Builders of small machining centres, feeders and packaging lines need one controlled rotary axis that they can buy as a matched set: an AC servo motor, its drive, and the two cables between them. The motor bolts to the machine and gets splashed with coolant. The drive hangs in a crowded cabinet and must come off without emptying it. Fitters work from the front only. Some axes brake heavy loads, so the user must be able to add braking capacity.

The motor replaces others of the common 130 mm pattern. Its face is 130 mm square, with a pilot of 110 h7 and four M8 screws with 16 mm washers on a 145 mm circle. The shaft end is 22 h6, 56 mm long, with a 6 mm key. The cabinet offers two M5 screws. Controllers connect by a 44-pin D-sub and two RJ45 jacks.

The maker builds motors and drives. Its largest press gives 80 t, and new tools must repay themselves within two years.

| Target | Value |
|---|---|
| Output | 3.8 kW; 15 N m rated, 45 N m peak; 2,500 rpm |
| Supply | three-phase 380 V |
| Load on shaft end | 900 N across at its middle, 450 N along |
| Motor behind mounting face | at most 285 mm |
| Motor above shaft axis, plugs fitted | at most 170 mm |
| Drive without plugs | at most 100 wide, 300 high, 230 mm deep |
| Mass without cables | at most 19 kg |
| Position reading | at least 100,000 steps a turn, kept when power fails |
| Protection of motor | IP65; IP54 at the shaft |
| Air | up to 40 °C |
| Volume | 3,000 sets a year |
| Works cost | at most 350 dollars a set |

# The design

**Torque inside 285 mm**

The mounting face, pilot and shaft end are fixed, so the free room is a 130 mm square, 285 mm long. I choose a permanent-magnet synchronous motor and drive the shaft directly. A gearbox would take length and add backlash.

The winding decides the length. A distributed winding with ten poles has end turns that cross a pole pitch of 2π × 48 / 10 = 30 mm. Rising at 45° and with the thickness of the bundle, they stand out about 25 mm. Coils wound round single teeth stand out 7 mm. The difference is 36 mm over both ends, which would make my 255 mm motor 291 mm long. So I take twelve slots and ten poles, one coil to a tooth.

The stack is 120 mm long with a 78 mm bore. Four coils of 21 turns in series make a phase. I estimate 1.78 mWb a pole, and the winding factor is 0.933, so the linkage is 84 × 0.933 × 1.78 mWb = 0.140 Wb. Torque is 1.5 × 5 × 0.140 × √2 = 1.48 N m per ampere: 10.1 A at rated torque and 30 A at peak. At 2,500 rpm the motor generates about 224 V between lines, well under the supply.

The flux turns at 2,500 / 60 × 5 = 208 Hz, so the sheets must be electrical steel. A 0.35 mm grade would lose less, but it needs 343 sheets a stack and costs more per kilogram. The cost aim settles on M400-50A, 0.5 mm thick, 240 sheets. I estimate the stator die at 32 t, well within the 80 t press. Iron loss may reach 115 W, and that needs a heat run.

**A frame that leaves the mounting screws free**

By my estimate, housing, end shields and encoder cover weigh 2.5 kg in aluminium. In cast iron they would weigh 2.5 × 7.2 / 2.7 = 6.7 kg and lift the set from 16.5 to 20.7 kg, over the limit. The housing has one section along its whole length, so it is a 6063 extrusion, with its cooling grooves and the core holes for the M6 screws included. Its corners are notched to 43 mm from the axis and down to a barrel of 64.2 mm radius. An M8 washer then has about 0.3 mm of room on each side.

The two end shields are A356 from gravity dies, which repay themselves sooner than pressure dies would. The encoder cover is a deep thin box with a socket pad, so there I accept a pressure die.

Peak torque passes from the stator to the housing through a hot-cured bond. Three 3 mm dowels clock the stack and back the bond up: 45 / 0.061 / 3 = 246 N each.

**The shaft and its bearings**

The bearing centres lie 15.5 and 185 mm behind the mounting face. With 900 N at 28 mm in front, the front bearing takes 900 × 213 / 169.5 = 1,131 N and the rear one 231 N. I use a 6205 in front, held both ways by shoulders and circlips, and a 6204 behind that floats against a wave spring of about 150 N. As the frame warms and grows, the rear ring slides.

The shaft is C45. At the keyway I count only an 18.5 mm round: 16 × 45,000 / (π × 18.5³) = 36 MPa in torsion. At the circlip groove, bending gives 900 × 36 / 1,340 = 24 MPa. The key presses on the hub with 4,090 N over 37 × 2.5 mm, or 44 MPa. Bending and torsion together make √(26² + 3 × 36²) = 68 MPa at the keyway and 38 MPa at the groove. Notch factors of 2 and 3 make that 136 and 114 MPa; C45 bears about 250 MPa in endless reversal.

Magnets are bonded between small ribs on the rotor sheets and banded with glass fibre. The band is 76.6 mm across, which leaves 0.7 mm of air. Balance rings of 77 mm stand proud of it and act as skids when the rotor goes in.

A bought 17-bit absolute encoder gives 131,072 steps. It sits on a 9 mm stub behind the rear bearing, on a spring plate that gives as the frame grows. An encoder that knows its place only within one turn would leave an axis of several turns to be homed after each power failure. So I take one of 48 mm that also counts turns on a battery; the cover leaves 16 mm free behind it.

The battery, a 3.6 V AA cell, sits in a box on the encoder cable, 30 mm from the drive's plug. There it keeps the count while the drive is off the wall, and it can be changed from the front with the power on. At a drain of at most 0.1 mA its 2.4 Ah last 2,400 / 0.1 = 24,000 h without power.

**Two plugs in line**

Both cables leave to the rear, and the encoder socket lies behind the power socket. At one height, the power cable would run into the encoder's elbow plug. A 28 mm pedestal puts the two sockets 29.9 mm apart in height. A 7.5 mm cable over an elbow plug of 10 mm radius then has 29.9 − 3.75 − 10 = 16 mm to spare. The pedestal also holds a loop of slack in the motor leads, so that the socket can be lifted and unplugged from behind.

**90 W in a narrow case**

The inverter module loses about 90 W at rated load. I first size a heat sink without a fan at the brief's limits. Of the 100 mm width the boards take 52 and a mounting screw beside the case 17; a 5 mm base then leaves 26 mm for fins. A side of 280 × 205 mm with seventeen such fins has 0.3 m². At 6 W/m²K that is 1.8 W/K, a rise of 50 K and 90 °C in air of 40 °C. It would take all the room, and it counts on free air beside the drive, which a crowded cabinet may not give.

So the chassis is a 6063 extrusion with twelve closed ducts of 7.1 × 9.6 mm behind fins only 4 mm deep. A 50 mm fan draws about 4 l/s up through them, some 5 m/s. I estimate 0.47 K/W, which puts the module's seat at 40 + 90 × 0.47 = 82 °C. A moulded air duct boxes in the fan.

The power board is 172 mm deep and 216 high, the control board 120.5 by 181. Side by side they need 293 mm of depth, one above the other 397 mm of height. They stand face to face instead, 30 mm apart, inside a case 70 mm wide. The control board stops short of the bus capacitors and leaves 9 mm to their live cans.

The module is a bought 50 A unit with rectifier, chopper and inverter; peak current crests at 30.4 × √2 = 43 A. Six 470 µF capacitors, two in series in three strings, give 705 µF at 540 V. A resistor precharges them and a relay then bridges it; the resistor isn't in the model yet.

The braking resistor sits outside the case on the mounting plate, which passes its heat to the cabinet. Stainless spacers keep that heat from the chassis. A four-pole header lets the user connect a larger resistor.

The plate is 4.76 mm aluminium with a keyhole above the case and an ear at the lower left, so both M5 screws are driven from the front. Cover and front panel are folded 1.21 mm steel, which needs no special tool.

**Putting it together**

The wound stator slides along the dowels to its shoulder and is cured hot. The rotor is built up with front flange, bearings and seal, then guided in between centres, which bear the magnets' pull. The rear shield, encoder and cover follow. The encoder's lead makes half a turn round it, so it can be plugged in while the cover is held aside.

In the drive, air duct, power board and control board go onto the chassis from the left, in that order. Front panel, mounting plate and cover close it. When the cover comes off, the fan comes away with it. The control board is then open to service, and the power board lies behind it.

**Check against the brief**

- Output: met by calculation for rated torque, speed and power (15 N m × 262 rad/s = 3.9 kW). Peak torque, at which the iron may begin to saturate, and continuous heating are to be tested.
- Supply: met without load, with 224 V generated between lines; the margin left at peak current is to be tested.
- Shaft load: met for strength, with 136 of 250 MPa. Bearing life is the weak spot. With 1,131 N across and 450 + 150 N along, the equivalent load is about 1.59 kN. A 14 kN bearing then lasts (14 / 1.59)³ million turns, or about 4,600 h at full speed. Axes with both loads at their limits all day will need new bearings. How many hours buyers need must be asked; for more, a 6305 must replace the 6205.
- Motor length: met, 255 mm, or 258 mm over the encoder's elbow plug, of 285 mm. Height with plugs: met, about 153 of 170 mm.
- Drive: met, 87 × 268 × 203 mm over plate, screws and sockets, within 100 × 300 × 230 mm. It comes off forwards after a 10 mm lift, with one screw out and one loose.
- Mass: 16.5 kg by estimate, to be weighed.
- Position: met, with 131,072 steps a turn and whole turns counted on the battery when power fails. An axis of several turns must still be homed after its cell has run flat or the encoder cable has been unplugged at the motor.
- IP65 and IP54: to be tested. The gaskets under the encoder cover and its socket have no metal stop, so their squeeze depends on screw torque. Stops like the pedestal's feet must be added.
- Air of 40 °C: to be tested; 82 °C at the module is an estimate.
- Interfaces and added braking: met but for three points, with a 20 A braking header. Only 50 of the shaft end's 56 mm are 22 h6; buyers must be asked whether their hubs clear the 24 mm shoulder. The M8 washers are the tightest fit, with 0.3 mm beside the housing. Common extrusion tolerances can use that up, so a closer one must be agreed or the notches deepened. A plug for the power cable's forks at the motor header isn't in the model yet.
- Volume: that the tools repay themselves over 6,000 sets is not costed, and must be.
- Works cost: not costed; the parts list has to be priced against 350 dollars. The 0.5 mm steel, the extrusions, the gravity dies and the folded case serve it. The turn counter and its battery add to it, by how much has to be worked out.

Some smaller faults stay open. The air duct has sharp inside corners, to be rounded before its mould is cut. The mains filter is left to the cabinet; buyers must be asked whether theirs has one.

The bus takes several minutes to discharge, hence the charge lamp. The lamp alone won't do: whoever takes the cover off too soon can touch 540 V, and a failed lamp looks like an empty bus. So a label of 80 by 60 mm on the cover's left side, between its screws, warns the fitter to switch off the mains, let the motor stop, wait the time printed there, and undo the screws only once a meter between RBP and RBN at the four-pole header reads below 60 V. Before release that time has to be measured with the lamp disconnected, and printed.

design.py (build123d, millimetres) builds the pieces and their assembly, and ends with product, the parts list, where each made piece names the folder of its shop programs. Its other words: bodies: what moves as one, the first standing still; joins: how the copies of a body hold; joints: a tree, each at 0 in the pose drawn; cables: drawn only; order: each copy with the way it comes from, and how far; show: about six seconds of the product at work; stands: false if it is held, hung or bolted down; mounted: what a wall, door or bench holds; in_place: wound, tied or threaded where it sits; carries: the load of its use; yearly: how many are made in a year; spec: the ratings, loads, sizes and flows of such a product; drives: what moves each axis; tools: tool points with their payload. Part 1 of 3:

FILE: design.py
"""AC servo kit, 3.8 kW: a 130 mm flange motor, its drive, and a coil of two cables."""

import math

from build123d import *


# ---------------------------------------------------------------- Motor
# Its own frame: z along the shaft from the mounting face, y up.
flange, flange_t, flange_corner = 130, 14, 8
bolt_circle, bolt_hole, bolt_mouth = 145, 9, 12.5  # 130 servo flange: 4 holes of 9 on PCD 145
pilot_d, pilot_h = 109.98, 5  # 130 servo flange: pilot 110 h7
recess_r, recess_floor, boss_r, boss_top = 47, -2, 33, 4
tie_at = [(-56, 34), (34, 56), (56, -34), (-34, -56)]  # the M6 screws of both end shields
tie_hole, tie_bore, tie_sink, tie_tap = 6.6, 11.5, 7, 16
stock, rim_stock = 1, 0.5  # on the cast faces that are machined: end shields, encoder cover
seal_d, seal_w, seal_floor, lip_d, lip_t = 42, 7, -4, 38, 1.5  # lip seal 24 x 42 x 7
front_bearing, front_bearing_z = (25, 52, 15), -23  # 6205
rear_bearing, rear_bearing_z = (20, 47, 14), -192  # 6204
bore_clip_d, bore_clip_t, bore_groove_w = 55, 2, 2.15  # DIN 472 52 x 2
shaft_clip_d, shaft_clip_t, shaft_groove_w = 23.9, 1.2, 1.3  # DIN 471 25 x 1.2
seat_play = 0.02  # of an outer ring in its seat
hub_r, hub_end, rib_t = 31, -28, 3.2
spigot_d, spigot_h, spigot_bore_r = 121.92, 6, 57
ring_cord, ring_groove_r, ring_groove_w, ring_groove_from = 1.8, 59.6, 2.5, 1.5  # ISO 3601 O-ring 118 x 1.8, squeezed 22 %

housing_half, housing_l, notch = 64, 172, 43
barrel_r = 64.2  # room for an ISO 7089 washer, 16 across, on each M8 mounting screw
groove_w = 2.6
side_grooves = [(10.5, 1.3), (15.7, 2.4), (20.9, 4), (26.1, 5.8), (31.3, 1.3), (36.5, 1.3)]  # from the middle, depth
top_grooves = [(26.5, 4), (32.5, 2), (38.5, 2)]
notch_grooves = [(53, 1), (58.5, 1)]
raw_bore, port_d = 120.6, 5  # as extruded
rear_seat_l, mouth_w, mouth_l = 7.5, 0.6, 1.6  # the mouths lead the O-rings in
housing_rear = -flange_t - housing_l
socket_z, lead_hole_z, lead_hole_d = -160, -170, 18
earth_at = (15, -160)  # x and z of the earth screw under the pedestal
dowel_d, dowel_l, dowel_pitch = 3, 6, 20  # ISO 2338, three under the rating label: they clock the stator and key it, with 250 N each at peak torque

shield_t, shield_hub_r, shield_hub_end, spring_room, shield_hole_d = 14, 28.5, 9, 3, 23
wave_t = 0.7  # the strip of the wave spring
shield_rear = housing_rear - shield_t
centring_r, centring_bore_r, centring_h = 48.1, 44.5, 3  # the ring that centres the encoder cover
cover_r, cover_bore_r, cover_l, cover_end_t = 52, 48.5, 54, 3
lug_r, lug_d, lug_t, lug_tap = 58, 11, 5, 8  # four lugs on the diagonals
pad_y, pad_socket_z, pad_hole_d, pad_t = 63, -28, 26, 4.5
fin_root, top_fin, low_fins, side_beads = 3.6, (30, 47), [(52, -17), (52, -25), (52, -33)], [(53.5, 8), (52.5, 15)]
pedestal_w, pedestal_h, pedestal_wall = 46, 28, 3
foot_d = 5.6  # four bare feet at each end earth the pedestal and limit its gaskets' squeeze
socket_w, socket_t, socket_holes, socket_d, socket_h = 44, 4, 36, 28, 20
socket_boss, cup_drop, cup_pitch, power_pin_d, signal_pin_d = 5, 11, 8.5, 3.5, 1.5
lead_plug_d, lead_plug_h = 20, 10.5
gasket_t, gasket_gap, cap_d = 1, 0.85, 37
cover_rim = shield_rear - gasket_gap
label_size, label_z, sticker_d, sticker_z, label_t = (35, 52), -88, 12, -54, 0.2
dowels_z = [label_z + k * dowel_pitch for k in (-1, 0, 1)]

# Twelve slots, ten poles: 1.48 N m/A, 10.1 A rated, 225 V at 2500 rpm
stator_d, stator_bore, stack_l, stack_front = 122, 78, 120, -36
stack_d = stator_d - 0.14  # bonded at 130 C: the cooling housing shrinks 0.15 onto the cured film, and 0.08 of that is left at full load
notch_w, notch_depth, peg_r, peg_hole = dowel_d + 0.2, 3.3, 55.5, 2.5  # the keyway in the rim; the holes that the sheets are stacked by
sheet_t, sheet_steel = 0.5, "electrical steel M400-50A"  # EN 10106, for stator and rotor
sheets = round(stack_l / sheet_t)
stack_rear = stack_front - stack_l
slots, tooth_w, slot_floor_r, slot_mouth, tooth_neck, tooth_tip = 12, 11, 54.5, 3, 41.7, 41.3
liner_t, insulator_t, insulator_d, guard_h, rim_h = 0.25, 3.5, 115, 8, 6
wedge_from, wedge_t, wedge_w = 41.9, 0.5, 9
coil_in, coil_out, coil_end = 42.1, 52.5, 7
coil_gap = 1.45  # leaves a lane of 2.8 for a needle of 2.4, which lays one wire at a time
poles, magnet_rows, magnet_t, magnet_arc, band_t = 10, 3, 3.5, 31, 0.3
rotor_d, core_seat_d, tongue_w, tongue_h, ring_t = 69, 32, 5.9, 2.5, 5
spacer_rib_w, spacer_rib_h = 2.8, 1  # a rib between each two poles places the magnets
ring_d = 77  # larger than the band: the rings are the rotor's skids on its way into the bore
magnet_l = stack_l / magnet_rows

shaft_d, shaft_l, shoulder_z, track_d, track_end = 21.99, 56, 6, 24, -5  # shaft end 22 h6
bearing_grip = 0.01  # k5
collar_d, collar_front, front_shoulder_d, rear_shoulder_d = 38, -27, 31, 26
collar_rear, core_seat_end = stack_front + ring_t, stack_rear - ring_t - 1
stub_d, stub_from, stub_end = 8.99, -193, -220
end_tap, stub_tap = 16, 11
key_w, key_l, key_from, keyway_l, keyway_depth, jack_at = 6, 40, 10, 42, 3.5, 34  # DIN 6885 key 6 x 6
keyway_w = 5.98  # 6 P9
core_keyway_depth = 3
keyways = [(shaft_d, keyway_w, keyway_depth, key_from, key_from + keyway_l), (core_seat_d, key_w, core_keyway_depth, core_seat_end - key_w, stack_front + key_w / 2)]  # seat, width, depth, from, to
encoder_d, encoder_l, encoder_hub_d, wing_r, wing_t, wing_tap = 48, 36, 14, 30, 0.25, 7.5
wing_w, wing_step_r, wing_lift = 9, 25.5, 2  # the spring plate stands on two feet, and gives as the warm frame outgrows the shaft

# ---------------------------------------------------------------- Drive
# Its own frame: the chassis's front right corner on the floor, y to the rear. Fins and power headers on the right.
drive_w, drive_d, drive_h = 70, 180, 250
skin_t, skin_r, overlay_t, skin_gap = 1.21, 1.5, 0.5, 0.5
inner_x, face_y = -drive_w + skin_t, -skin_t - overlay_t
chassis_low, chassis_top = 2, drive_h - skin_t  # it is screwed to the cover's top, and clears the cover's floor by 0.8
sink_x, base_t, band_wall, lip_y, lip_x, earth_block_h = -18, 4.5, 3, 7, -5, 25
step_y, wall_t, seam_y, bend_room = 24, 6, 19, 1.5
fins, first_fin, fin_pitch, fin_tip, fin_foot, fin_h = 11, 42, 12, 3, 4, 4
back_y, fins_from = drive_d - wall_t, step_y + wall_t
# Behind each groove between the fins runs a closed duct. The fan draws 4 l/s up through the twelve: 0.47 K/W, 82 C under the module at 90 W in air of 40 C
duct_wall = 2.4
ducts_y = [first_fin + (k - 0.5) * fin_pitch for k in range(fins + 1)]
outlet_depth, outlet_r, outlet_ends = 6, 6.35, (31, 113, 171)  # the ducts are opened to the fan at the top: y of the front, the step and the rear
floor_z, floor_step, floor_t, ledge_w, lead_notch = (207, 224), 124, 2.4, 8.6, (114, 12, 9)  # of the air duct; the notch's y, width and depth
duct_screws = [(y, z + floor_t + ledge_w / 2) for y, z in ((ducts_y[0], floor_z[0]), (ducts_y[6], floor_z[0]), (ducts_y[10], floor_z[1]))]
earth_screws = [(-11, 6.5), (-11, 18.5)]  # x, z
lug_at, earth_pad_at = (ducts_y[1], 12), (46, 28)  # the ends of the lead that earths the motor's header, as y, z
top_screws = [(-8, step_y + wall_t / 2), (-8, back_y + wall_t / 2)]  # x, y
back_screws, panel_screws, case_tap = [(back_y + wall_t / 2, z) for z in (30, 220)], [(8, z) for z in (30, 170)], 7  # y, z
foot_screws, foot_tab, brow_screw = [(step_y + wall_t / 2, z) for z in (7, 15)], (31, 2.5, 19.5), (-20, 13)  # the panel's own: y, z; its tab's end, bottom and top; x, y
vent_l, vent_w, vent_pitch, vents = 28, 4.5, 7, 6
side_vents_z, floor_vents_x, fan_vent_l = (35, 75), -42, 42
panel_return, panel_inset, brow_return, clinch_hole, cover_hole = 14, 6, 19, 4.2, 3.8
fan_at, fan_w, fan_t, fan_holes = (-42.2, 75), 50, 20, 40  # x, y
warning_size, warning_at = (80, 60), (70, 125)  # on the cover's left side, as y, z: switch off the mains, let the motor stop, wait, and measure below 60 V from RBP to RBN before the screws are undone

# The mounting plate stands off the back wall and carries the braking resistor, whose heat it passes to the cabinet
plate_x, plate_w, plate_t, plate_gap = -42, 56, 4.76, 12
plate_y = drive_d + plate_gap
wall_holes = [(plate_x + x, z) for x in (-16, 16) for z in (15, 235)]
mount_hole, keyhole_d, keyhole_z, side_hole_at, ear_w = 5.5, 11, (250, 260), (-79, 12), 20  # for two M5 screws, driven from the front
resistor_at, resistor_size, resistor_holes, ear_t = (plate_x, 150), (30, 110, 9), 122, 1.5  # x, z
wall_grommet_at, wall_grommet_d = (plate_x, 236), 10  # x, z

board_t, board_front, board_hole, heavy_hole = 1.6, 0.5, 3.2, 2
short_spacer, long_spacer, standoff_l = 8, 30, 8
power_x = sink_x - short_spacer  # the face toward the fins
control_x = power_x - board_t - long_spacer
display_y = standoff_l - skin_t
power_board, power_notch, power_step = (172.5, 5, 221), (22, 191), (128, 205)  # rear edge, bottom, top; corners under the display and the air duct
control_board, control_notch = (121, 10, 191), (63, 143)  # likewise; the notch keeps it away from relay and supply unit
foot_notch = (55, 21)  # in both, for a driver to reach the panel's tab and the earth lug
display_board, display_board_z = (57, 50), 220
stack_posts = [(36, 28), (36, 78), (36, 185), (108, 16), (108, 135)]  # y, z: under both boards
rear_posts_y = back_y - 8  # room for drill, tap and nut driver beside the back wall
power_posts = [(120, 199), (rear_posts_y, 41), (rear_posts_y, 185)]
display_posts = [(x, y) for x in (-24.5, 24.5) for y in (-20.5, -3)]
module_at, module_size, module_holes, module_rows, access_d = (72, 100), (34, 88, 5.7), 76, 19.5, 10
power_pins = [39, 31.4, 23.8, 16.1, 8.5, 0.9, -6.7, -10.5, -14.3, -18.1, -25.7, -33.3, -41]
gate_pins = [40, 37.5, 30, 27.5, 20, 17.5, *(10 - 2.54 * k for k in range(14))]
capacitor_y, capacitor_d, capacitor_h = 147.5, 35, 35  # the live cans stand 9 from the control board
capacitors = [(capacitor_y, 23 + k * (capacitor_d + 1)) for k in range(6)]
relay_at, relay_size, relay_contacts = (76, 171.5), (31.8, 27.4, 20), [(-3.3, 9.4), (-5.8, -8.4)]
fuse_at, fuse_d, fuse_l, fuse_lift = (61, 136), 10.3, 38, 2
fuse_legs = [(fuse_at[0], fuse_at[1] + s * fuse_l / 2) for s in (-1, 1)]
supply_at, supply_size = (109, 168), (26, 50, 18)
link_at, link_ways = (117, 100), 13
resistor_plug_at, lead_plug_at, plug_inset = (104, 199), (-10, -4.5), 7.5
display_plug_at, fan_plug_at, thermostat_plug_at = (52, control_board[2] - plug_inset), *((y, control_notch[1] - plug_inset) for y in (84, 96))
plug_h, plug_t = 10, 5.8

header_mouth, header_l, header_h, latch_h, latch_w, header_pins_y = -3.5, 23, 13, 17, 5.4, 16
mains_header, brake_header, motor_header = (3, 10.16, 33, 164), (4, 7.62, 33, 101.5), (4, 10.16, 43.2, 50)  # poles, pitch, length, z
dsub_rise, dsub_flange_w = 6.3, 12.55
command_dsub = (53.04, 47.04, 38.38, 99.3)  # D-sub shell B: flange, posts, shell, z
encoder_dsub = (39.14, 33.32, 24.66, 51)  # D-sub shell A
jack_x, jack_z, jack_face, jack_pitch = -52, 161.3, (18, 44), 21.6
dsub_pins_y, jack_pegs_y = (board_front + 10.89, board_front + 9.12), 7.65
face_x = -drive_w / 2
digits_z, digits_size, digit_pitch = 232.5, (40.4, 17), 7.4
keys_z, key_pitch, key_cap_d = 205, 10, 6
lamp_z, lamp_size = 78.5, (3, 4)
window_play = 0.5

# ---------------------------------------------------------------- Where the three stand
motor = Plane(origin=(0, 0, flange / 2), x_dir=(0, 1, 0), z_dir=(1, 0, 0)).location
drive = Pos(-72, -226, 0) * Rot(0, 0, 42)
coil = Pos(-13, -172, 0) * Rot(0, 0, 46)  # x to the right, z up
coil_z, power_cable_d, encoder_cable_d = 54, 7.5, 5.5  # three turns of each cable
tie_angle = 50
plug_reach, gland_reach, hood_l = 35, 29, 36
battery_l, battery_gap = 58, 30  # the box on the encoder cable holds an AA cell; the gap lets the cable bend behind its plug

LOW = (Align.CENTER, Align.CENTER, Align.MIN)
HIGH = (Align.CENTER, Align.CENTER, Align.MAX)
rearward = Plane(origin=(0, 0, 0), x_dir=(-1, 0, 0), z_dir=(0, 0, -1))
diagonals = [(math.cos(a), math.sin(a)) for a in (math.radians(45 + 90 * k) for k in range(4))]
bolts_at = [(bolt_circle / 2 * c, bolt_circle / 2 * s) for c, s in diagonals]
lugs_at = [(lug_r * c, lug_r * s) for c, s in diagonals]
wings_at = [(-wing_r, 0), (wing_r, 0)]
socket_screws = [(a * socket_holes / 2, b * socket_holes / 2) for a in (-1, 1) for b in (-1, 1)]
lighteners = [(-x * 1.03, y * 1.03) for x, y in tie_at]
module_screws = [(module_at[0], module_at[1] + s * module_holes / 2) for s in (-1, 1)]
resistor_screws = [(resistor_at[0], resistor_at[1] + s * resistor_holes / 2) for s in (-1, 1)]
fan_screws = [(fan_at[0] + a * fan_holes / 2, fan_at[1] + b * fan_holes / 2) for a in (-1, 1) for b in (-1, 1)]
keys_x = [(k - 1.5) * key_pitch for k in range(4)]


def outline(points, plane=Plane.XY):
    """A polygon; a third number rounds that corner."""
    with BuildSketch(plane) as sketch:
        Polygon(*[p[:2] for p in points], align=None)
        for radius in sorted({p[2] for p in points if len(p) == 3}):
            corners = sketch.vertices()
            fillet([min(corners, key=lambda v: math.dist((v.X, v.Y), p[:2])) for p in points if p[2:] == (radius,)], radius)
    return sketch.sketch


def section(points):
    """Half the section of a round piece, as (r, z)."""
    return outline(points, Plane.XZ)


def bore(d, depth, thread=0, thread_depth=0):
    """Solid of a drilled hole that runs down from z = 0, with its point, and its thread if it has one."""
    mouth = [(thread / 2, 0), (thread / 2, -thread_depth), (d / 2, -thread_depth)] if thread else [(d / 2, 0)]
    with BuildPart() as hole:
        revolve(section([(0, 0), *mouth, (d / 2, -depth), (0, -depth - 0.3 * d)]), Axis.Z)
    return hole.part


def tapped(size, depth):
    """A blind metric thread, drilled three pitches deeper."""
    return bore(size - coarse[size], depth + 3 * coarse[size], size, depth)


coarse = {3: 0.5, 4: 0.7, 5: 0.8, 6: 1}


# ================================================================ Motor: frame
def flange_casting():
    back, floor, pilot_r = -flange_t - stock, recess_floor - 4, pilot_d / 2 + stock
    seat_r, seat_top, seal_r = front_bearing[1] / 2 - stock, front_bearing_z + front_bearing[2] - stock, seal_d / 2 - stock
    with BuildPart() as casting:
        with BuildSketch(Plane.XY.offset(back)):
            RectangleRounded(flange, flange, flange_corner)
        extrude(amount=flange_t + 2 * stock, taper=1.2)
        revolve(section([(0, 0), (pilot_r + 3, 0), (pilot_r + 3, stock), (pilot_r + 0.3, stock, 1.5), (pilot_r, pilot_h), (0, pilot_h)]), Axis.Z)
        revolve(section([(0, pilot_h), (recess_r, pilot_h), (recess_r - 1, recess_floor, 1.5), (boss_r + 1, recess_floor, 1.5), (boss_r, boss_top, 1), (0, boss_top)]), Axis.Z, mode=Mode.SUBTRACT)
        revolve(section([(0, back), (hub_r + 0.7, back), (hub_r, hub_end, 1), (0, hub_end)]), Axis.Z)
        revolve(section([(spigot_bore_r, back), (spigot_d / 2 + stock + 0.2, back), (spigot_d / 2 + stock, -flange_t - spigot_h), (spigot_bore_r + 0.4, -flange_t - spigot_h)]), Axis.Z)
        # Eight pockets between ribs, and a cored hole in each corner
        with BuildSketch(Plane.XY.offset(back)) as pockets:
            Circle(spigot_bore_r - 0.8)
            Circle(hub_r + 1.5, mode=Mode.SUBTRACT)
            with PolarLocations(45, 8):
                Rectangle(40, rib_t, mode=Mode.SUBTRACT)
            fillet(pockets.vertices(), 3)
            with Locations(*lighteners):
                Circle(4.5)
        extrude(amount=floor - back, taper=3.5, mode=Mode.SUBTRACT)
        fillet(casting.edges().filter_by(lambda e: abs(e.bounding_box().min.Z - floor) + abs(e.bounding_box().max.Z - floor) < 0.01), 1.2)
        revolve(section([(0, boss_top), (seal_r, boss_top), (seal_r - 0.5, seal_floor + stock, 1), (lip_d / 2 - stock, seal_floor + stock), (lip_d / 2 - stock, seal_floor - lip_t - stock),
                         (seal_r - 0.2, seal_floor - lip_t - stock), (seal_r, seat_top), (seat_r - 0.8, seat_top, 1.5), (seat_r, hub_end), (0, hub_end)]), Axis.Z, mode=Mode.SUBTRACT)
        with Locations(*[(x, y, stock) for x, y in bolts_at]):
            Cone(bolt_hole / 2 - stock - 0.6, bolt_hole / 2 - stock, 12, align=HIGH, mode=Mode.SUBTRACT)
        with Locations(*[(x, y, stock) for x, y in tie_at]):
            Cone(tie_bore / 2 - stock - 0.4, tie_bore / 2 - stock, tie_sink, align=HIGH, mode=Mode.SUBTRACT)
    return casting.part


def spigot_cut(face, way):
    """What the lathe takes off round an end shield's spigot, which points along way, with the groove of its O-ring."""
    r, tip, near, far = spigot_d / 2, face + way * spigot_h, face + way * ring_groove_from, face + way * (ring_groove_from + ring_groove_w)
    return section([(95, face), (r, face, 0.4), (r, near), (ring_groove_r, near), (ring_groove_r, far), (r, far), (r, tip - way * 0.8), (r - 0.8, tip), (95, tip)])


def make_front_flange():
    seat_r, seat_top = (front_bearing[1] + seat_play) / 2, front_bearing_z + front_bearing[2]
    groove_z = front_bearing_z - bore_groove_w
    with BuildPart() as piece:
        add(flange_casting())
        revolve(section([(95, 0), (pilot_d / 2, 0, 0.4), (pilot_d / 2, pilot_h - 0.6), (pilot_d / 2 - 0.6, pilot_h), (95, pilot_h)]), Axis.Z, mode=Mode.SUBTRACT)
        revolve(spigot_cut(-flange_t, -1), Axis.Z, mode=Mode.SUBTRACT)
        revolve(section([(0, boss_top), (seal_d / 2 + 1.5, boss_top), (seal_d / 2, boss_top - 1), (seal_d / 2, seal_floor), (lip_d / 2, seal_floor), (lip_d / 2, seal_floor - lip_t),
                         (seal_d / 2, seal_floor - lip_t), (seal_d / 2, seat_top), (seat_r, seat_top), (seat_r, front_bearing_z), (bore_clip_d / 2, front_bearing_z), (bore_clip_d / 2, groove_z),
                         (seat_r, groove_z), (seat_r, hub_end + 0.8), (seat_r + 0.8, hub_end), (0, hub_end)]), Axis.Z, mode=Mode.SUBTRACT)
        with Locations(*bolts_at):
            CounterSinkHole(bolt_hole / 2, bolt_mouth / 2, counter_sink_angle=90)
        with Locations(*tie_at):
            CounterBoreHole(tie_hole / 2, tie_bore / 2, tie_sink)
    return piece.part


def cross_outline(half, corner):
    """The body's outline: a square whose corners are notched down to the barrel, for the mounting bolts."""
    with BuildSketch() as sketch:
        RectangleRounded(2 * half, 2 * (notch + half - housing_half), corner)
        RectangleRounded(2 * (notch + half - housing_half), 2 * half, corner)
        with BuildSketch(mode=Mode.PRIVATE) as barrel:
            Circle(barrel_r + half - housing_half)
            Rectangle(110, 110, mode=Mode.INTERSECT)
        add(barrel.sketch)
        fillet(sketch.vertices().filter_by(lambda v: max(abs(v.X), abs(v.Y)) < 54), 1.5)
    return sketch.sketch


def housing_profile():
    with BuildSketch() as profile:
        add(cross_outline(housing_half, 1.5))
        for at, depth in side_grooves:
            with GridLocations(2 * housing_half, 2 * at, 2, 2):
                RectangleRounded(2 * depth, groove_w, 0.9, mode=Mode.SUBTRACT)
        for at, depth in top_grooves:
            with GridLocations(2 * at, 2 * housing_half, 2, 2):
                RectangleRounded(groove_w, 2 * depth, 0.9, mode=Mode.SUBTRACT)
        for at, depth in notch_grooves:
            with GridLocations(2 * notch, 2 * at, 2, 2):
                Circle(depth, mode=Mode.SUBTRACT)
            with GridLocations(2 * at, 2 * notch, 2, 2):
                Circle(depth, mode=Mode.SUBTRACT)
        Circle(raw_bore / 2, mode=Mode.SUBTRACT)
        with Locations(*tie_at):
            Circle(port_d / 2, mode=Mode.SUBTRACT)
    return profile.sketch


def make_housing():
    """z = 0 is its front end."""
    r, shoulder = stator_d / 2, stack_rear + flange_t
    top = Plane(origin=(0, housing_half, flange_t), x_dir=(1, 0, 0), z_dir=(0, 1, 0))
    with BuildPart() as piece:
        extrude(housing_profile(), housing_l, dir=(0, 0, -1))
        revolve(section([(0, 0), (r + mouth_w, 0), (r, -mouth_l), (r, shoulder), (0, shoulder)]), Axis.Z, mode=Mode.SUBTRACT)
        revolve(section([(0, -housing_l), (r + mouth_w, -housing_l), (r, mouth_l - housing_l), (r, rear_seat_l - housing_l), (0, rear_seat_l - housing_l)]), Axis.Z, mode=Mode.SUBTRACT)
        with Locations(*[(x, y, z) for x, y in tie_at for z in (0, tie_tap - housing_l)]):
            Cylinder(3, tie_tap, align=HIGH, mode=Mode.SUBTRACT)
        with Locations(top):
            with Locations((0, -lead_hole_z)):
                Cylinder(lead_hole_d / 2, 10, align=HIGH, mode=Mode.SUBTRACT)
            with Locations(*[(x, -socket_z + z) for x, z in socket_screws]):
                Cylinder(1.5, 10, align=HIGH, mode=Mode.SUBTRACT)
            with Locations((earth_at[0], -earth_at[1])):
                Cylinder(2, 10, align=HIGH, mode=Mode.SUBTRACT)
            with Locations(*[(0, -z) for z in dowels_z]):
                Cylinder(dowel_d / 2, dowel_l, align=HIGH, mode=Mode.SUBTRACT)
    return piece.part


def make_dowel():
    with BuildPart() as piece:
        Cylinder(dowel_d / 2, dowel_l, align=LOW)
        chamfer(piece.edges().filter_by(GeomType.CIRCLE), 0.3)
    return piece.part


def shield_casting():
    parting, floor, seat_r = rearward.offset(-stock), 4 - shield_t, rear_bearing[1] / 2 - stock
    seat_floor, back, ring_top = rear_bearing_z - housing_rear - spring_room + stock, -shield_t - stock, -shield_t - centring_h
    with BuildPart() as casting:
        with BuildSketch(parting):
            add(cross_outline(flange / 2, 3))
        extrude(amount=shield_t + 2 * stock, taper=1.2)
        revolve(section([(0, stock), (shield_hub_r + 0.5, stock), (shield_hub_r, shield_hub_end, 1), (0, shield_hub_end)]), Axis.Z)
        revolve(section([(spigot_bore_r, stock), (spigot_d / 2 + stock + 0.2, stock), (spigot_d / 2 + stock, spigot_h), (spigot_bore_r + 0.4, spigot_h)]), Axis.Z)
        revolve(section([(centring_bore_r - stock - 0.2, back), (centring_r + stock + 0.2, back), (centring_r + stock, ring_top), (centring_bore_r - stock, ring_top)]), Axis.Z)
        # Pockets between ribs, with bosses for the screws of encoder and cover
        with BuildSketch(parting) as pockets:
            Circle(spigot_bore_r - 0.8)
            Circle(shield_hub_r + 1.3, mode=Mode.SUBTRACT)
            with PolarLocations(45, 4, 90 / 2):
                Rectangle(40, rib_t, mode=Mode.SUBTRACT)
            with Locations(*lugs_at, *wings_at):
                Circle(5, mode=Mode.SUBTRACT)
            fillet(pockets.vertices(), 2.2)
            with Locations(*[(-x, y) for x, y in lighteners]):
                Circle(4.5)
        extrude(amount=stock - floor, taper=3.5, mode=Mode.SUBTRACT)
        fillet(casting.edges().filter_by(lambda e: abs(e.bounding_box().min.Z - floor) + abs(e.bounding_box().max.Z - floor) < 0.01), 1)
        revolve(section([(0, shield_hub_end), (seat_r, shield_hub_end), (seat_r - 0.7, seat_floor, 1.5), (shield_hole_d / 2 + 0.5, seat_floor), (shield_hole_d / 2, back), (0, back)]), Axis.Z, mode=Mode.SUBTRACT)
        with Locations(*[(x, y, back) for x, y in tie_at]):
            Cone(tie_bore / 2 - stock, tie_bore / 2 - stock - 0.4, tie_sink, align=LOW, mode=Mode.SUBTRACT)
    return casting.part


def make_rear_shield():
    """z = 0 lies on the housing."""
    seat_r, seat_floor = (rear_bearing[1] + seat_play) / 2, rear_bearing_z - housing_rear - spring_room
    ring_top = -shield_t - centring_h
    with BuildPart() as piece:
        add(shield_casting())
        revolve(section([(95, -shield_t), (centring_r, -shield_t, 0.4), (centring_r, ring_top + 0.8), (centring_r - 0.8, ring_top), (95, ring_top)]), Axis.Z, mode=Mode.SUBTRACT)
        revolve(section([(0, -shield_t), (centring_bore_r, -shield_t, 0.4), (centring_bore_r, ring_top), (0, ring_top)]), Axis.Z, mode=Mode.SUBTRACT)
        revolve(spigot_cut(0, 1), Axis.Z, mode=Mode.SUBTRACT)
        revolve(section([(0, shield_hub_end), (seat_r + 0.8, shield_hub_end), (seat_r, shield_hub_end - 0.8), (seat_r, seat_floor), (0, seat_floor)]), Axis.Z, mode=Mode.SUBTRACT)
        with Locations(*[Location((x, y, -shield_t), (180, 0, 0)) for x, y in tie_at]):
            CounterBoreHole(tie_hole / 2, tie_bore / 2, tie_sink)
        for places, hole in ((lugs_at, tapped(4, lug_tap)), (wings_at, tapped(3, wing_tap))):
            with Locations(*[Location((x, y, -shield_t), (180, 0, 0)) for x, y in places]):
                add(hole, mode=Mode.SUBTRACT)
    return piece.part


def pad_outline(top):
    with BuildSketch() as sketch:
        with Locations((0, top)):
            RectangleRounded(pedestal_w + 2, 30, 2, align=(Align.CENTER, Align.MAX))
    return sketch.sketch


def cover_room_outline():
    with BuildSketch() as sketch:
        Circle(cover_bore_r)
        with Locations((0, pad_y - pad_t)):
            RectangleRounded(pedestal_w - 4, 30, 1.6, align=(Align.CENTER, Align.MAX))
        fillet(sketch.vertices().filter_by(lambda v: v.Y < cover_bore_r), 2)
    return sketch.sketch


def lug_outlines():
    with BuildSketch() as sketch:
        with PolarLocations(lug_r - 5, 4, 45):
            SlotCenterToCenter(10, lug_d)
    return sketch.sketch


def cover_casting():
    rim, depth = rearward.offset(-rim_stock), cover_l + rim_stock
    with BuildPart() as casting:
        revolve(outline([(0, rim_stock), (cover_r, rim_stock), (cover_r - 1, -cover_l, 2), (0, -cover_l)], Plane.YZ), Axis.Z)
        with BuildSketch(rim):
            add(pad_outline(pad_y + 1.3))
        extrude(amount=depth, taper=1)
        with BuildSketch(rim):
            add(lug_outlines())
        extrude(amount=lug_t + rim_stock, taper=2.5)
        with BuildSketch(rim):
            with GridLocations(2 * top_fin[0], 0, 2, 1):
                with Locations((0, top_fin[1] - 7)):
                    RectangleRounded(fin_root, 16, 1.3)
            for x, y in low_fins + side_beads:
                with Locations((0, y)):
                    RectangleRounded(2 * x, fin_root, 1.3)
        extrude(amount=depth - 2.5, taper=1)
        with BuildSketch(rim):
            add(cover_room_outline())
        extrude(amount=depth - cover_end_t, taper=1.4, mode=Mode.SUBTRACT)
        fillet(casting.edges().filter_by(lambda e: abs(e.bounding_box().min.Z + cover_l - cover_end_t) + abs(e.bounding_box().max.Z + cover_l - cover_end_t) < 0.01), 1.5)
    return casting.part


def make_encoder_cover():
    """z = 0 is its rim."""
    pad = Plane(origin=(0, pad_y, pad_socket_z), x_dir=(1, 0, 0), z_dir=(0, 1, 0))
    with BuildPart() as piece:
        add(cover_casting())
        split(bisect_by=Plane.XY, keep=Keep.BOTTOM)
        split(bisect_by=pad, keep=Keep.BOTTOM)
        with Locations(*lugs_at):
            Cylinder(2.25, lug_t, align=HIGH, mode=Mode.SUBTRACT)
        with Locations(pad):
            Cylinder(pad_hole_d / 2, 12, align=HIGH, mode=Mode.SUBTRACT)
            with Locations(*socket_screws):
                Cylinder(1.5, pad_t + 3, align=HIGH, mode=Mode.SUBTRACT)
    return piece.part


def cover_gasket_outline():
    with BuildSketch() as sketch:
        Circle(cover_r)
        add(pad_outline(pad_y + 0.5))
        add(lug_outlines())
        add(cover_room_outline(), mode=Mode.SUBTRACT)
        with Locations(*lugs_at):
            Circle(2.25, mode=Mode.SUBTRACT)
    return sketch.sketch


def make_cover_gasket():
    with BuildPart() as piece:
        extrude(cover_gasket_outline(), gasket_t, dir=(0, 0, 1))
    return piece.part


def pedestal_profile():
    with BuildSketch() as room:
        Rectangle(pedestal_w - 2 * pedestal_wall, pedestal_w - 2 * pedestal_wall)
        with Locations(*[(1.1 * x, 1.1 * y) for x, y in socket_screws]):
            RectangleRounded(11, 11, 3.7, mode=Mode.SUBTRACT)
        fillet(room.vertices().filter_by(lambda v: max(abs(v.X), abs(v.Y)) > pedestal_w / 2 - pedestal_wall - 0.01), 1)
    with BuildSketch() as profile:
        RectangleRounded(pedestal_w, pedestal_w, 3)
        add(room.sketch, mode=Mode.SUBTRACT)
        with Locations(*socket_screws):
            Circle(1.7, mode=Mode.SUBTRACT)
    return profile.sketch


def make_pedestal():
    with BuildPart() as piece:
        extrude(pedestal_profile(), pedestal_h, dir=(0, 0, 1))
        with Locations(*[(x, y, pedestal_h / 2) for x, y in socket_screws]):
            Cylinder(foot_d / 2, pedestal_h + 2 * gasket_gap)
            Hole(1.7)
    return piece.part


def socket_gasket_outline():
    with BuildSketch() as sketch:
        RectangleRounded(pedestal_w, pedestal_w, 3)
        RectangleRounded(pedestal_w - 6.4, pedestal_w - 6.4, 17, mode=Mode.SUBTRACT)
        with Locations(*socket_screws):
            Circle(foot_d / 2 + 0.1, mode=Mode.SUBTRACT)
    return sketch.sketch


def make_socket_gasket():
    with BuildPart() as piece:
        extrude(socket_gasket_outline(), gasket_t, dir=(0, 0, 1))
    return piece.part


def make_rating_label():
    with BuildPart() as piece:
        with BuildSketch():
            RectangleRounded(*label_size, 2)
        extrude(amount=label_t)
    return piece.part


def make_test_sticker():
    with BuildPart() as piece:
        Cylinder(sticker_d / 2, label_t, align=LOW)
    return piece.part


# ================================================================ Motor: stator and rotor
def polar(r, degrees):
    return r * math.cos(math.radians(degrees)), r * math.sin(math.radians(degrees))


def slot_outline():
    """One slot, along +x, open to the bore."""
    lean = 180 / slots
    on_flank = lambda r: Vector(r, -tooth_w / 2).rotate(Axis.Z, lean)
    with BuildSketch() as sketch:
        with BuildLine():
            half = [(stator_bore / 2 - 2, slot_mouth / 2), (tooth_tip, slot_mouth / 2), on_flank(tooth_neck), on_flank(math.sqrt(slot_floor_r**2 - tooth_w**2 / 4))]
            Polyline(*[(Vector(p).X, -Vector(p).Y) for p in half[::-1]], *half)
            ThreePointArc(half[-1], (slot_floor_r, 0), (half[-1].X, -half[-1].Y))
        make_face()
        fillet(sketch.vertices().group_by(Axis.X)[-1], 0.8)
    return sketch.sketch


teeth = [360 / slots * k for k in range(slots)]
slot_angles = [a + 180 / slots for a in teeth]
pegs_at = [(-peg_r, 0), (peg_r, 0)]


def stator_outline(d):
    with BuildSketch() as sketch:
        Circle(d / 2)
        Circle(stator_bore / 2, mode=Mode.SUBTRACT)
        with PolarLocations(0, slots, slot_angles[0]):
            add(slot_outline(), mode=Mode.SUBTRACT)
    return sketch.sketch


def stator_rim():
    with BuildSketch() as sketch:
        Circle(stack_d / 2)
        with Locations((0, stator_d / 2)):
            RectangleRounded(notch_w, 2 * notch_depth, 0.3, mode=Mode.SUBTRACT)
    return sketch.sketch


def make_stator_sheet():
    with BuildPart() as piece:
        with BuildSketch():
            add(stator_outline(stack_d + 1))
            add(stator_rim(), mode=Mode.INTERSECT)
            with Locations(*pegs_at):
                Circle(peg_hole / 2, mode=Mode.SUBTRACT)
        extrude(amount=sheet_t)
    return piece.part


def make_end_insulator():
    r = insulator_d / 2
    with BuildPart() as piece:
        extrude(stator_outline(insulator_d), insulator_t, dir=(0, 0, 1))
        revolve(section([(r - 1.5, insulator_t), (r, insulator_t), (r - 0.15, insulator_t + rim_h), (r - 1.35, insulator_t + rim_h)]), Axis.Z)
        # A guard on each tooth keeps the coil out of the bore
        with BuildSketch(Plane.XY.offset(insulator_t)):
            with PolarLocations(stator_bore / 2 + 1.2, slots):
                RectangleRounded(1.6, 13, 0.5)
        extrude(amount=guard_h, taper=1)
        with Locations(*pegs_at):
            Cone(peg_hole / 2 - 0.25, peg_hole / 2 - 0.05, 2.5, align=HIGH)
    return piece.part


def make_slot_liner():
    """It covers the backs of the tooth tips up to the slot's mouth."""
    with BuildSketch() as wall:
        add(slot_outline())
        offset(amount=-0.02)
        offset(slot_outline(), amount=-liner_t, mode=Mode.SUBTRACT)
        Rectangle(2 * wedge_from, slot_mouth + 0.2, mode=Mode.SUBTRACT)
    with BuildPart() as piece:
        extrude(wall.sketch, stack_l / 2 + insulator_t, both=True)
    return piece.part


def make_slot_wedge():
    """It shuts the slot, and laps the liner by 3 on each side."""
    with BuildPart() as piece:
        with Locations((wedge_from + wedge_t / 2, 0)):
            Box(wedge_t, wedge_w, stack_l + 2 * insulator_t)
    return piece.part


def make_phase_separator():
    """A folded strip that lies on the coils of both phases, end turns and all."""
    half = coil_gap * math.cos(math.pi / slots)
    with BuildPart() as piece:
        with BuildSketch():
            with Locations((wedge_from + wedge_t, 0)):
                RectangleRounded(2 * slot_floor_r, 2 * half, 1, align=(Align.MIN, Align.CENTER))
            offset(amount=-liner_t, mode=Mode.SUBTRACT)
            Rectangle(2 * (slot_floor_r - 2 * liner_t), 4 * half, mode=Mode.INTERSECT)
        extrude(amount=stack_l / 2 + insulator_t + coil_end + 1, both=True)
    return piece.part


def make_coil():
    """Round the tooth that lies along +x."""
    window = stack_l + 2 * insulator_t
    with BuildPart() as piece:
        for r in (coil_in, coil_out):
            with BuildSketch(Plane.YZ.offset(r)):
                RectangleRounded(2 * (r * math.tan(math.pi / slots) - coil_gap), window + 2 * coil_end, 6)
        loft()
        with BuildSketch(Plane.YZ):
            Rectangle(tooth_w + 2 * liner_t, window)
        extrude(amount=slot_floor_r, mode=Mode.SUBTRACT)
    return piece.part


def rotor_outline():
    with BuildSketch() as sketch:
        Circle(rotor_d / 2)
        with PolarLocations(rotor_d / 2, poles, 180 / poles):
            Rectangle(2 * spacer_rib_h, spacer_rib_w)
        Circle(core_seat_d / 2 + 0.03, mode=Mode.SUBTRACT)
        with Locations((0, core_seat_d / 2 - tongue_h)):
            RectangleRounded(tongue_w, 8, 0.5, align=(Align.CENTER, Align.MIN))
    return sketch.sketch


def make_rotor_sheet():
    with BuildPart() as piece:
        extrude(rotor_outline(), sheet_t, dir=(0, 0, 1))
    return piece.part


def make_magnet():
    r = rotor_d / 2 + 0.03
    with BuildPart() as piece:
        revolve(section([(r, 0), (rotor_d / 2 + magnet_t, 0), (rotor_d / 2 + magnet_t, magnet_l), (r, magnet_l)]), Axis.Z, magnet_arc)
    return piece.part


def make_rotor_band():
    with BuildPart() as piece:
        Cylinder(rotor_d / 2 + magnet_t + band_t, stack_l, align=LOW)
        Cylinder(rotor_d / 2 + magnet_t + 0.02, stack_l, align=LOW, mode=Mode.SUBTRACT)
    return piece.part


ring_bore = core_seat_d + 0.05  # bonded: aluminium would lose a shrink fit when hot


def make_balance_ring():
    with BuildPart() as piece:
        Cylinder(ring_d / 2, ring_t, align=LOW)
        Hole(ring_bore / 2)
        chamfer(piece.edges().filter_by(GeomType.CIRCLE), 0.5)
    return piece.part


# The shaft from its front end to the encoder: diameter, z where that step ends
shaft_steps = [(shaft_d, shoulder_z), (track_d, track_end), (front_bearing[0] + bearing_grip, front_bearing_z), (front_shoulder_d, collar_front), (collar_d, collar_rear),
               (core_seat_d, core_seat_end), (rear_shoulder_d, rear_bearing_z + rear_bearing[2]), (rear_bearing[0] + bearing_grip, stub_from), (stub_d, stub_end)]
shaft_groove_z = front_bearing_z + front_bearing[2]
lead_in = 0.5


def shaft_profile(steps=shaft_steps):
    """Each step has a lead-in on the side from which something is pushed over it; a low step is all lead-in."""
    points, start = [], shaft_l
    for k, (d, end) in enumerate(steps):
        rise, fall = (d - ([(0,)] + steps)[k][0]) / 2, (d - (steps + [(0,)])[k + 1][0]) / 2
        points += [(d / 2, start)] if rise < 0 else [(d / 2, start - 3 * lead_in)] if rise < 1.5 * lead_in else [(d / 2 - lead_in, start), (d / 2, start - lead_in)]
        points += [(d / 2, end)] if fall < 0 else [(d / 2, end + lead_in), (d / 2 - lead_in, end)]
        start = end
    return points


def make_shaft():
    with BuildPart() as piece:
        revolve(section([(0, shaft_l), *shaft_profile(), (0, stub_end)]), Axis.Z)
        revolve(section([(r, z) for r, z in ((shaft_clip_d / 2, shaft_groove_z), (15, shaft_groove_z), (15, shaft_groove_z + shaft_groove_w), (shaft_clip_d / 2, shaft_groove_z + shaft_groove_w))]), Axis.Z, mode=Mode.SUBTRACT)
        for d, width, depth, start, end in keyways:
            with BuildSketch(Plane.ZX.offset(d / 2 - depth)):
                with Locations(((start + end) / 2, 0)):
                    SlotOverall(end - start, width)
            extrude(amount=depth, mode=Mode.SUBTRACT)
        with Locations((0, 0, shaft_l)):
            add(tapped(6, end_tap), mode=Mode.SUBTRACT)
            Cone(0, 4, 4, align=HIGH, mode=Mode.SUBTRACT)
        with Locations(Location((0, 0, stub_end), (180, 0, 0))):
            add(tapped(4, stub_tap), mode=Mode.SUBTRACT)
            Cone(0, 2.6, 2.6, align=HIGH, mode=Mode.SUBTRACT)
    return piece.part


def make_key():
    """Along +x from its round end, standing on z = 0."""
    with BuildPart() as piece:
        with BuildSketch():
            with Locations((keyway_l / 2, 0)):
                SlotOverall(keyway_l, key_w)
            Rectangle(key_l, key_w, align=(Align.MIN, Align.CENTER), mode=Mode.INTERSECT)
        extrude(amount=key_w)
        with Locations((jack_at, 0, key_w)):
            Hole(1.5)
    return piece.part


# ================================================================ Motor: bought parts
def race(r, width):
    """The track of the balls, across a ring's face at r."""
    return [(r, width), (r, width / 2 + 2.5), (r - 1.2, width / 2 + 1.2), (r - 1.2, width / 2 - 1.2), (r, width / 2 - 2.5), (r, 0)]


def make_inner_ring(size):
    r, width = size[0] / 2, size[2]
    with BuildPart() as piece:
        revolve(section([(r, 0, 0.5), (r, width, 0.5), *race(r + 4.3, width)]), Axis.Z)
    return piece.part


def make_outer_ring(size):
    """With the balls and seals."""
    r, width = size[1] / 2, size[2]
    with BuildPart() as piece:
        revolve(section([(r, 0, 0.5), (r, width, 0.5), *race(size[0] / 2 + 4.35, width)]), Axis.Z)
    return piece.part


def make_circlip(groove_d, other_d, thick):
    """Its ears stand on the side away from the groove."""
    ear_r = other_d / 2 + math.copysign(0.4, other_d - groove_d)
    with BuildPart() as piece:
        with BuildSketch():
            Circle(max(groove_d, other_d) / 2)
            Circle(min(groove_d, other_d) / 2, mode=Mode.SUBTRACT)
            with Locations(polar(ear_r, 90 - 230 / ear_r), polar(ear_r, 90 + 230 / ear_r)):
                Circle(1.9)
                Circle(0.9, mode=Mode.SUBTRACT)
            Rectangle(3, groove_d, align=(Align.CENTER, Align.MIN), mode=Mode.SUBTRACT)
        extrude(amount=thick)
    return piece.part


def make_wave_spring():
    """Three waves, pressed from 4.5 to the room behind the rear bearing."""
    rise = spring_room - wave_t
    wave = lambda r, half: Edge.make_spline([(*polar(r, a), rise / 2 * (1 + math.cos(math.radians(3 * a)))) for a in range(180 * half, 180 * half + 181, 5)])
    with BuildPart() as piece:
        for half in (0, 1):
            add(Solid.extrude(Face.make_surface_from_curves(wave(19.5, half), wave(22.8, half)), (0, 0, wave_t)))
    return piece.part


def make_shaft_seal():
    r, lip = (seal_d + 0.25) / 2, track_d / 2  # DIN 3760 oversize
    with BuildPart() as piece:
        revolve(section([(r, 0), (r, seal_w - 0.5), (r - 0.5, seal_w), (r - 2.5, seal_w), (r - 3, seal_w - 0.8), (lip + 2.5, seal_w - 0.8), (lip + 1, seal_w), (lip + 0.1, seal_w), (lip + 0.8, 4), (lip - 0.2, 2),
                         (lip + 0.8, 1), (lip + 2.6, 1), (lip + 2.6, 4.5), (r - 2, 4.5), (r - 2, 0)]), Axis.Z)
    return piece.part


def make_o_ring():
    """Stretched into its groove."""
    with BuildPart() as piece:
        Torus((ring_groove_r + stator_d / 2) / 2, ring_cord / 2)
    return piece.part


def make_grommet(d, length):
    """It lines an opening for leads; z = 0 lies on the wall."""
    r = d / 2
    with BuildPart() as piece:
        revolve(section([(r - 1, -length), (r + 0.25, -length), (r + 0.25, 0), (r + 0.7, 0), (r + 0.7, 1), (r - 1, 1)]), Axis.Z)
    return piece.part


signal_plug_y, signal_plug_z = 6 - encoder_d / 2, cover_rim + pad_socket_z  # the floor of the encoder's receptacle


def make_signal_plug(grow=0.0):
    """The plug on the encoder's lead, with its keying rib; it stands on z = 0."""
    with BuildPart() as piece:
        with BuildSketch():
            Rectangle(14 + grow, 5 + grow)
            with Locations((4, 2.5)):
                Rectangle(1.5 + grow, 2 + grow)
        extrude(amount=plug_h)
    return piece.part


def make_encoder():
    """z = 0 is the underside of its spring plate's feet."""
    low, step = -wing_lift - wing_t, wing_step_r + wing_t
    half = [(wing_step_r, -wing_lift), (wing_step_r, 0), (wing_r + wing_w / 2, 0), (wing_r + wing_w / 2, -wing_t), (step, -wing_t), (step, low)]
    with BuildPart() as piece:
        extrude(outline(half + [(-x, z) for x, z in half[::-1]], Plane.XZ), wing_w / 2, both=True)
        with Locations(*wings_at):
            Hole(1.7)
        revolve(section([(0, -wing_lift), (13, -wing_lift), (13, -4), (encoder_d / 2, -4), (encoder_d / 2, -encoder_l, 2), (0, -encoder_l)]), Axis.Z)
        hub_r, hub_top, hub_end = encoder_hub_d / 2 + 0.05, -wing_lift - 0.95, stub_end - shield_rear - 4.05
        revolve(section([(0, 0), (5.5, 0), (5.5, hub_top), (hub_r, hub_top), (hub_r, hub_end), (4.5, hub_end), (4.5, -encoder_l), (0, -encoder_l)]), Axis.Z, mode=Mode.SUBTRACT)
        with Locations(Location((0, signal_plug_y, signal_plug_z - shield_rear), (90, 0, 0))):
            add(make_signal_plug(-0.04), mode=Mode.SUBTRACT)
    return piece.part


def make_encoder_hub():
    """z = 0 lies on the shaft's end."""
    top = shield_rear - wing_lift - 1 - stub_end
    with BuildPart() as piece:
        revolve(section([(2.2, 0), (4.5, 0), (4.5, top - 0.3), (4.8, top), (encoder_hub_d / 2, top), (encoder_hub_d / 2, -4), (2.2, -4)]), Axis.Z)
    return piece.part


cups_at = [(a * cup_pitch / 2, b * cup_pitch / 2) for a in (-1, 1) for b in (-1, 1)]
encoder_cups = [(0, 0), *(polar(6.5, 60 * k) for k in range(6))]


def make_socket(contacts, pin_d):
    """A round flanged socket; z = 0 is the underside of its flange."""
    top = socket_t + socket_h
    with BuildPart() as piece:
        with BuildSketch():
            RectangleRounded(socket_w, socket_w, 3)
            with Locations(*socket_screws):
                Circle(1.7, mode=Mode.SUBTRACT)
        extrude(amount=socket_t)
        revolve(section([(0, -socket_boss), (12, -socket_boss), (12, 0), (socket_d / 2, 0), (socket_d / 2, top - 1), (socket_d / 2 - 1, top), (11, top), (11, 9), (0, 9)]), Axis.Z)
        with Locations((0, 11, 9)):
            Box(2.5, 3, top - 11, align=LOW)  # keys the plug
        with Locations((0, lead_plug_d / 2, -socket_boss)):
            Box(2.5, 3, 4, align=HIGH)  # and the lead plug behind
        with Locations(*[(x, y, -cup_drop) for x, y in contacts]):
            Cylinder(pin_d / 2, cup_drop + top - 4, align=LOW)
    return piece.part


def make_winding_plug():
    """The crimped ends of the three phases and the earth lead, which go onto the power socket's pins from behind; z = 0 lies on the socket."""
    with BuildPart() as piece:
        Cylinder(lead_plug_d / 2, lead_plug_h, align=HIGH)
        with Locations(*cups_at):
            Hole(power_pin_d / 2 - 0.02, cup_drop - socket_boss + 0.5)
        with Locations((0, lead_plug_d / 2)):
            Box(2.7, 3.2, 4.5, align=HIGH, mode=Mode.SUBTRACT)
    return piece.part


def make_socket_cap():
    """Cap, pull tab, strap and tether ring; z = 0 lies on the socket's flange."""
    seat, r, top = socket_d / 2 - 0.35, cap_d / 2 - 3.5, socket_h + 3.5
    with BuildPart() as piece:
        revolve(section([(seat, 4), (r + 3, 4, 1), (r + 3.5, top - 3), (r + 6, top - 3, 0.8), (r + 6, top, 0.8), (r + 1, top), (r + 0.5, top - 0.6), (0, top - 0.6), (0, socket_h), (seat, socket_h)]), Axis.Z)
        revolve(section([(seat, 0), (r + 3.5, 0), (r + 3.5, 2, 0.6), (seat, 2)]), Axis.Z)
        with BuildSketch(Plane.XY.offset(top - 2.5)):
            with Locations((r + 6.5, 0)):
                RectangleRounded(10, 9, 3)
        extrude(amount=2)
        with BuildSketch(Plane.XZ):
            with Locations((-r - 2.5, top / 2)):
                RectangleRounded(22, top - 0.6, 8)
                RectangleRounded(18.4, top - 4.2, 6.2, mode=Mode.SUBTRACT)
                Rectangle(30, 30, align=(Align.MIN, Align.CENTER), mode=Mode.SUBTRACT)
        extrude(amount=5, both=True)
    return piece.part


lug_reach, lug_sheet, barrel_h = 7.5, 0.8, 6


def make_earth_lug():
    with BuildPart() as piece:
        with BuildSketch():
            Circle(4)
            Rectangle(lug_reach, 3.4, align=(Align.MAX, Align.CENTER))
            Circle(2.15, mode=Mode.SUBTRACT)
        extrude(amount=lug_sheet)
        with Locations((-lug_reach, 0, 0)):
            Cylinder(1.9, barrel_h, align=LOW)
    return piece.part

# ================================================================ Screws
def make_cap_screw(d, length):
    head, key = {4: (7, 3), 6: (10, 5)}[d]
    with BuildPart() as piece:
        revolve(section([(0, -length), (0.4 * d, -length), (d / 2, 0.1 * d - length), (d / 2, 0), (head / 2, 0), (head / 2, 0.9 * d), (head / 2 - 0.1 * d, d), (0, d)]), Axis.Z)
        with BuildSketch(Plane.XY.offset(d)):
            RegularPolygon(key / 2, 6, major_radius=False)
        extrude(amount=-0.55 * d, mode=Mode.SUBTRACT)
    return piece.part


captive = {3: 1.3, 4: 1.8, 5: 2.2}  # the height of a flat washer with its lock washer


def make_pan_screw(d, length, washer_d=0):
    head, high = {3: (5.6, 2.4), 4: (8, 3.1), 4.2: (8, 3.1), 5: (9.5, 3.7)}[d]
    lift = captive[d] if washer_d else 0
    under = [(washer_d / 2, 0), (washer_d / 2, 0.45 * lift), (head / 2 - 0.2, 0.45 * lift), (head / 2 - 0.2, lift)] if washer_d else []
    with BuildPart() as piece:
        revolve(section([(0, lift - length), (0.38 * d, lift - length), (d / 2, lift + 0.12 * d - length), (d / 2, 0), *under, (head / 2, lift), (head / 2, lift + high, 0.55 * high), (0, lift + high)]), Axis.Z)
        for turn in (0, 90):
            extrude(outline([(-0.5 * d, lift + high), (0.5 * d, lift + high), (0.12 * d, lift + 0.3 * high), (-0.12 * d, lift + 0.3 * high)], Plane.XZ.rotated((0, 0, turn))), 0.1 * d, both=True, mode=Mode.SUBTRACT)
    return piece.part


sunk_head = 11.2  # ISO 10642 M5


def make_sunk_screw(d, length):
    with BuildPart() as piece:
        revolve(section([(0, -length), (0.4 * d, -length), (d / 2, 0.1 * d - length), (d / 2, (d - sunk_head) / 2), (sunk_head / 2, 0), (0, 0)]), Axis.Z)
        with BuildSketch():
            RegularPolygon(1.5, 6, major_radius=False)
        extrude(amount=-2, mode=Mode.SUBTRACT)
    return piece.part


spacer_sizes = {3: (5.5, 6.5), 5: (8, 8.5)}  # across the flats, depth of the thread


def make_spacer(d, length, stud):
    flats, depth = spacer_sizes[d]
    with BuildPart() as piece:
        with BuildSketch():
            RegularPolygon(flats / 2, 6, major_radius=False)
        extrude(amount=length)
        Cylinder(d / 2, stud, align=HIGH)
        with Locations((0, 0, length)):
            Cylinder(d / 2, depth, align=HIGH, mode=Mode.SUBTRACT)
    return piece.part


def make_standoff():
    with BuildPart() as piece:
        Cylinder(clinch_hole / 2, standoff_l, align=LOW)
        Hole(1.5)
    return piece.part


def make_clinch_nut():
    with BuildPart() as piece:
        revolve(section([(1.5, -0.9), (clinch_hole / 2, -0.9), (clinch_hole / 2, 0), (3.15, 0), (3.15, 1.5), (1.5, 1.5)]), Axis.Z)
    return piece.part


# ================================================================ Drive: case
def chassis_profile():
    comb = [p for k in range(fins) for y in [first_fin + k * fin_pitch] for p in ((-fin_h, y - fin_foot / 2, 1.5), (0, y - fin_tip / 2, 0.6), (0, y + fin_tip / 2, 0.6), (-fin_h, y + fin_foot / 2, 1.5))]
    duct_from, duct_to = sink_x + base_t, -fin_h - duct_wall
    with BuildSketch() as profile:
        add(outline([(sink_x, 0, 0.5), (0, 0, 0.5), (0, fins_from, 0.6), (-fin_h, fins_from, 1.5), *comb, (-fin_h, back_y, 1.5), (0, back_y, 0.6), (0, drive_d, 0.6), (inner_x, drive_d, 0.5), (inner_x, back_y, 0.5),
                     (sink_x, back_y, 1), (sink_x, step_y, 0.5), (-band_wall, step_y, 1.5), (-band_wall, lip_y, 1), (sink_x, lip_y, 0.5)]))
        with Locations((0, seam_y)):
            Circle(0.5, mode=Mode.SUBTRACT)
        with Locations(*[((duct_from + duct_to) / 2, y) for y in ducts_y]):
            RectangleRounded(duct_to - duct_from, fin_pitch - duct_wall, 1, mode=Mode.SUBTRACT)
    return profile.sketch


outlet_z = [z + floor_t + ledge_w for z in floor_z]


def make_chassis():
    (front, step, rear), (low, high), above = outlet_ends, outlet_z, chassis_top + 2 * outlet_r
    with BuildPart() as piece:
        with BuildSketch(Plane.XY.offset(chassis_low)):
            add(chassis_profile())
        extrude(amount=chassis_top - chassis_low)
        # The front lip is left only as the earth block; above it the headers pass
        with Locations((lip_x, 0, earth_block_h)):
            Box(20, lip_y + 1, drive_h, align=(Align.MAX, Align.MIN, Align.MIN), mode=Mode.SUBTRACT)
        with Locations(*[(inner_x, drive_d, z) for z in (chassis_low, chassis_top)]):
            Box(2 * bend_room, 3 * wall_t, 2 * bend_room, mode=Mode.SUBTRACT)  # for the cover's bends
        extrude(outline([(front, low, outlet_r), (step, low, outlet_r), (step, high), (rear, high, outlet_r), (rear, above), (front, above)], Plane.YZ.offset(sink_x)), outlet_depth, dir=(1, 0, 0), mode=Mode.SUBTRACT)
        for places, size, y, depth in ((earth_screws, 5, 0, lip_y), (wall_holes, 5, back_y, wall_t), ([wall_grommet_at], wall_grommet_d, back_y, wall_t)):
            with Locations(Plane.XZ.offset(-y)):
                with Locations(*places):
                    Cylinder(size / 2, depth, align=HIGH, mode=Mode.SUBTRACT)
        with Locations(Plane.YZ.offset(sink_x)):
            for places, size in ((stack_posts + power_posts + duct_screws, 3), ([*module_screws, lug_at], 4)):
                with Locations(*places):
                    Cylinder(size / 2, base_t + 1, align=LOW, mode=Mode.SUBTRACT)
        with Locations(*[(x, y, chassis_top) for x, y in top_screws], *[Location((x, y, z), (0, -90, 0)) for x, places in ((inner_x, back_screws), (sink_x, foot_screws)) for y, z in places]):
            add(tapped(3, case_tap), mode=Mode.SUBTRACT)
    return piece.part


def make_air_duct():
    """With the cover it boxes in the fan and the ducts' outlet. As (-y, z) on the chassis's inner face; the notch passes the leads, and draws some air past the capacitors."""
    (low, high), wall_y, rear, top, tall = floor_z, fins_from - floor_t, back_y - 1, chassis_top - 0.3, sink_x - inner_x - 0.3
    notch_y, notch_wide, notch_deep = lead_notch
    below = [(wall_y, top), (wall_y, low, 2), (floor_step + floor_t, low, 2), (floor_step + floor_t, high, 0.8), (rear, high)]
    above = [(rear, high + floor_t), (floor_step, high + floor_t, 2), (floor_step, low + floor_t, 0.8), (fins_from, low + floor_t, 0.8), (fins_from, top)]
    ledge = [(rear, outlet_z[1]), (floor_step - ledge_w, outlet_z[1], 2), (floor_step - ledge_w, outlet_z[0], 2), (fins_from, outlet_z[0]), (fins_from, top)]
    with BuildPart() as piece:
        for side, amount in ((above, tall), (ledge, floor_t)):
            with BuildSketch():
                add(outline([(-y, *rest) for y, *rest in (side + below)[::-1]]))
            extrude(amount=amount, taper=0.5)
        with BuildSketch(Plane.XY.offset(tall)):
            with Locations((-notch_y, low)):
                Rectangle(notch_wide, 4 * floor_t)
        extrude(amount=-notch_deep, taper=3, mode=Mode.SUBTRACT)
        with Locations(*[(-y, z) for y, z in duct_screws]):
            Cylinder(1.7, floor_t, align=LOW, mode=Mode.SUBTRACT)
    return piece.part


def plate_outline():
    """As (x, z), with the holes that are cut."""
    left, right, ear_x, ear_top = plate_x - plate_w / 2, plate_x + plate_w / 2, side_hole_at[0] - 1.5 * mount_hole, keyhole_z[1] + 1.5 * mount_hole
    foot = side_hole_at[1] - ear_w / 2
    with BuildSketch() as sketch:
        add(outline([(ear_x, foot, 4), (right, foot, 4), (right, chassis_top, 4), (plate_x + ear_w / 2 + 3, chassis_top, 3), (plate_x + ear_w / 2, ear_top, 4), (plate_x - ear_w / 2, ear_top, 4),
                     (plate_x - ear_w / 2 - 3, chassis_top, 3), (left, chassis_top, 4), (left, foot + ear_w, 3), (ear_x, foot + ear_w, 4)]))
        with Locations((plate_x, keyhole_z[0])):
            Circle(keyhole_d / 2, mode=Mode.SUBTRACT)
        with Locations((plate_x, sum(keyhole_z) / 2)):
            SlotCenterToCenter(keyhole_z[1] - keyhole_z[0], mount_hole, rotation=90, mode=Mode.SUBTRACT)
        with Locations(side_hole_at):
            Circle(mount_hole / 2, mode=Mode.SUBTRACT)
    return sketch.sketch


def make_mounting_plate():
    """z = 0 lies on the cabinet's plate."""
    with BuildPart() as piece:
        extrude(plate_outline(), plate_t, dir=(0, 0, 1))
        with Locations(*resistor_screws):
            Hole(2)
        with Locations(*[Location((x, z, 0), (180, 0, 0)) for x, z in wall_holes]):
            CounterSinkHole(mount_hole / 2, sunk_head / 2, counter_sink_angle=90)
    return piece.part


def vent_row(middle):
    return [middle + (k - (vents - 1) / 2) * vent_pitch for k in range(vents)]


fan_vents = list(zip(vent_row(fan_at[1]), (vent_l, *[fan_vent_l] * (vents - 2), vent_l)))  # y, length
cover_notches = [(0, sink_x + base_t), (drive_h, -fin_h)]  # z, from x
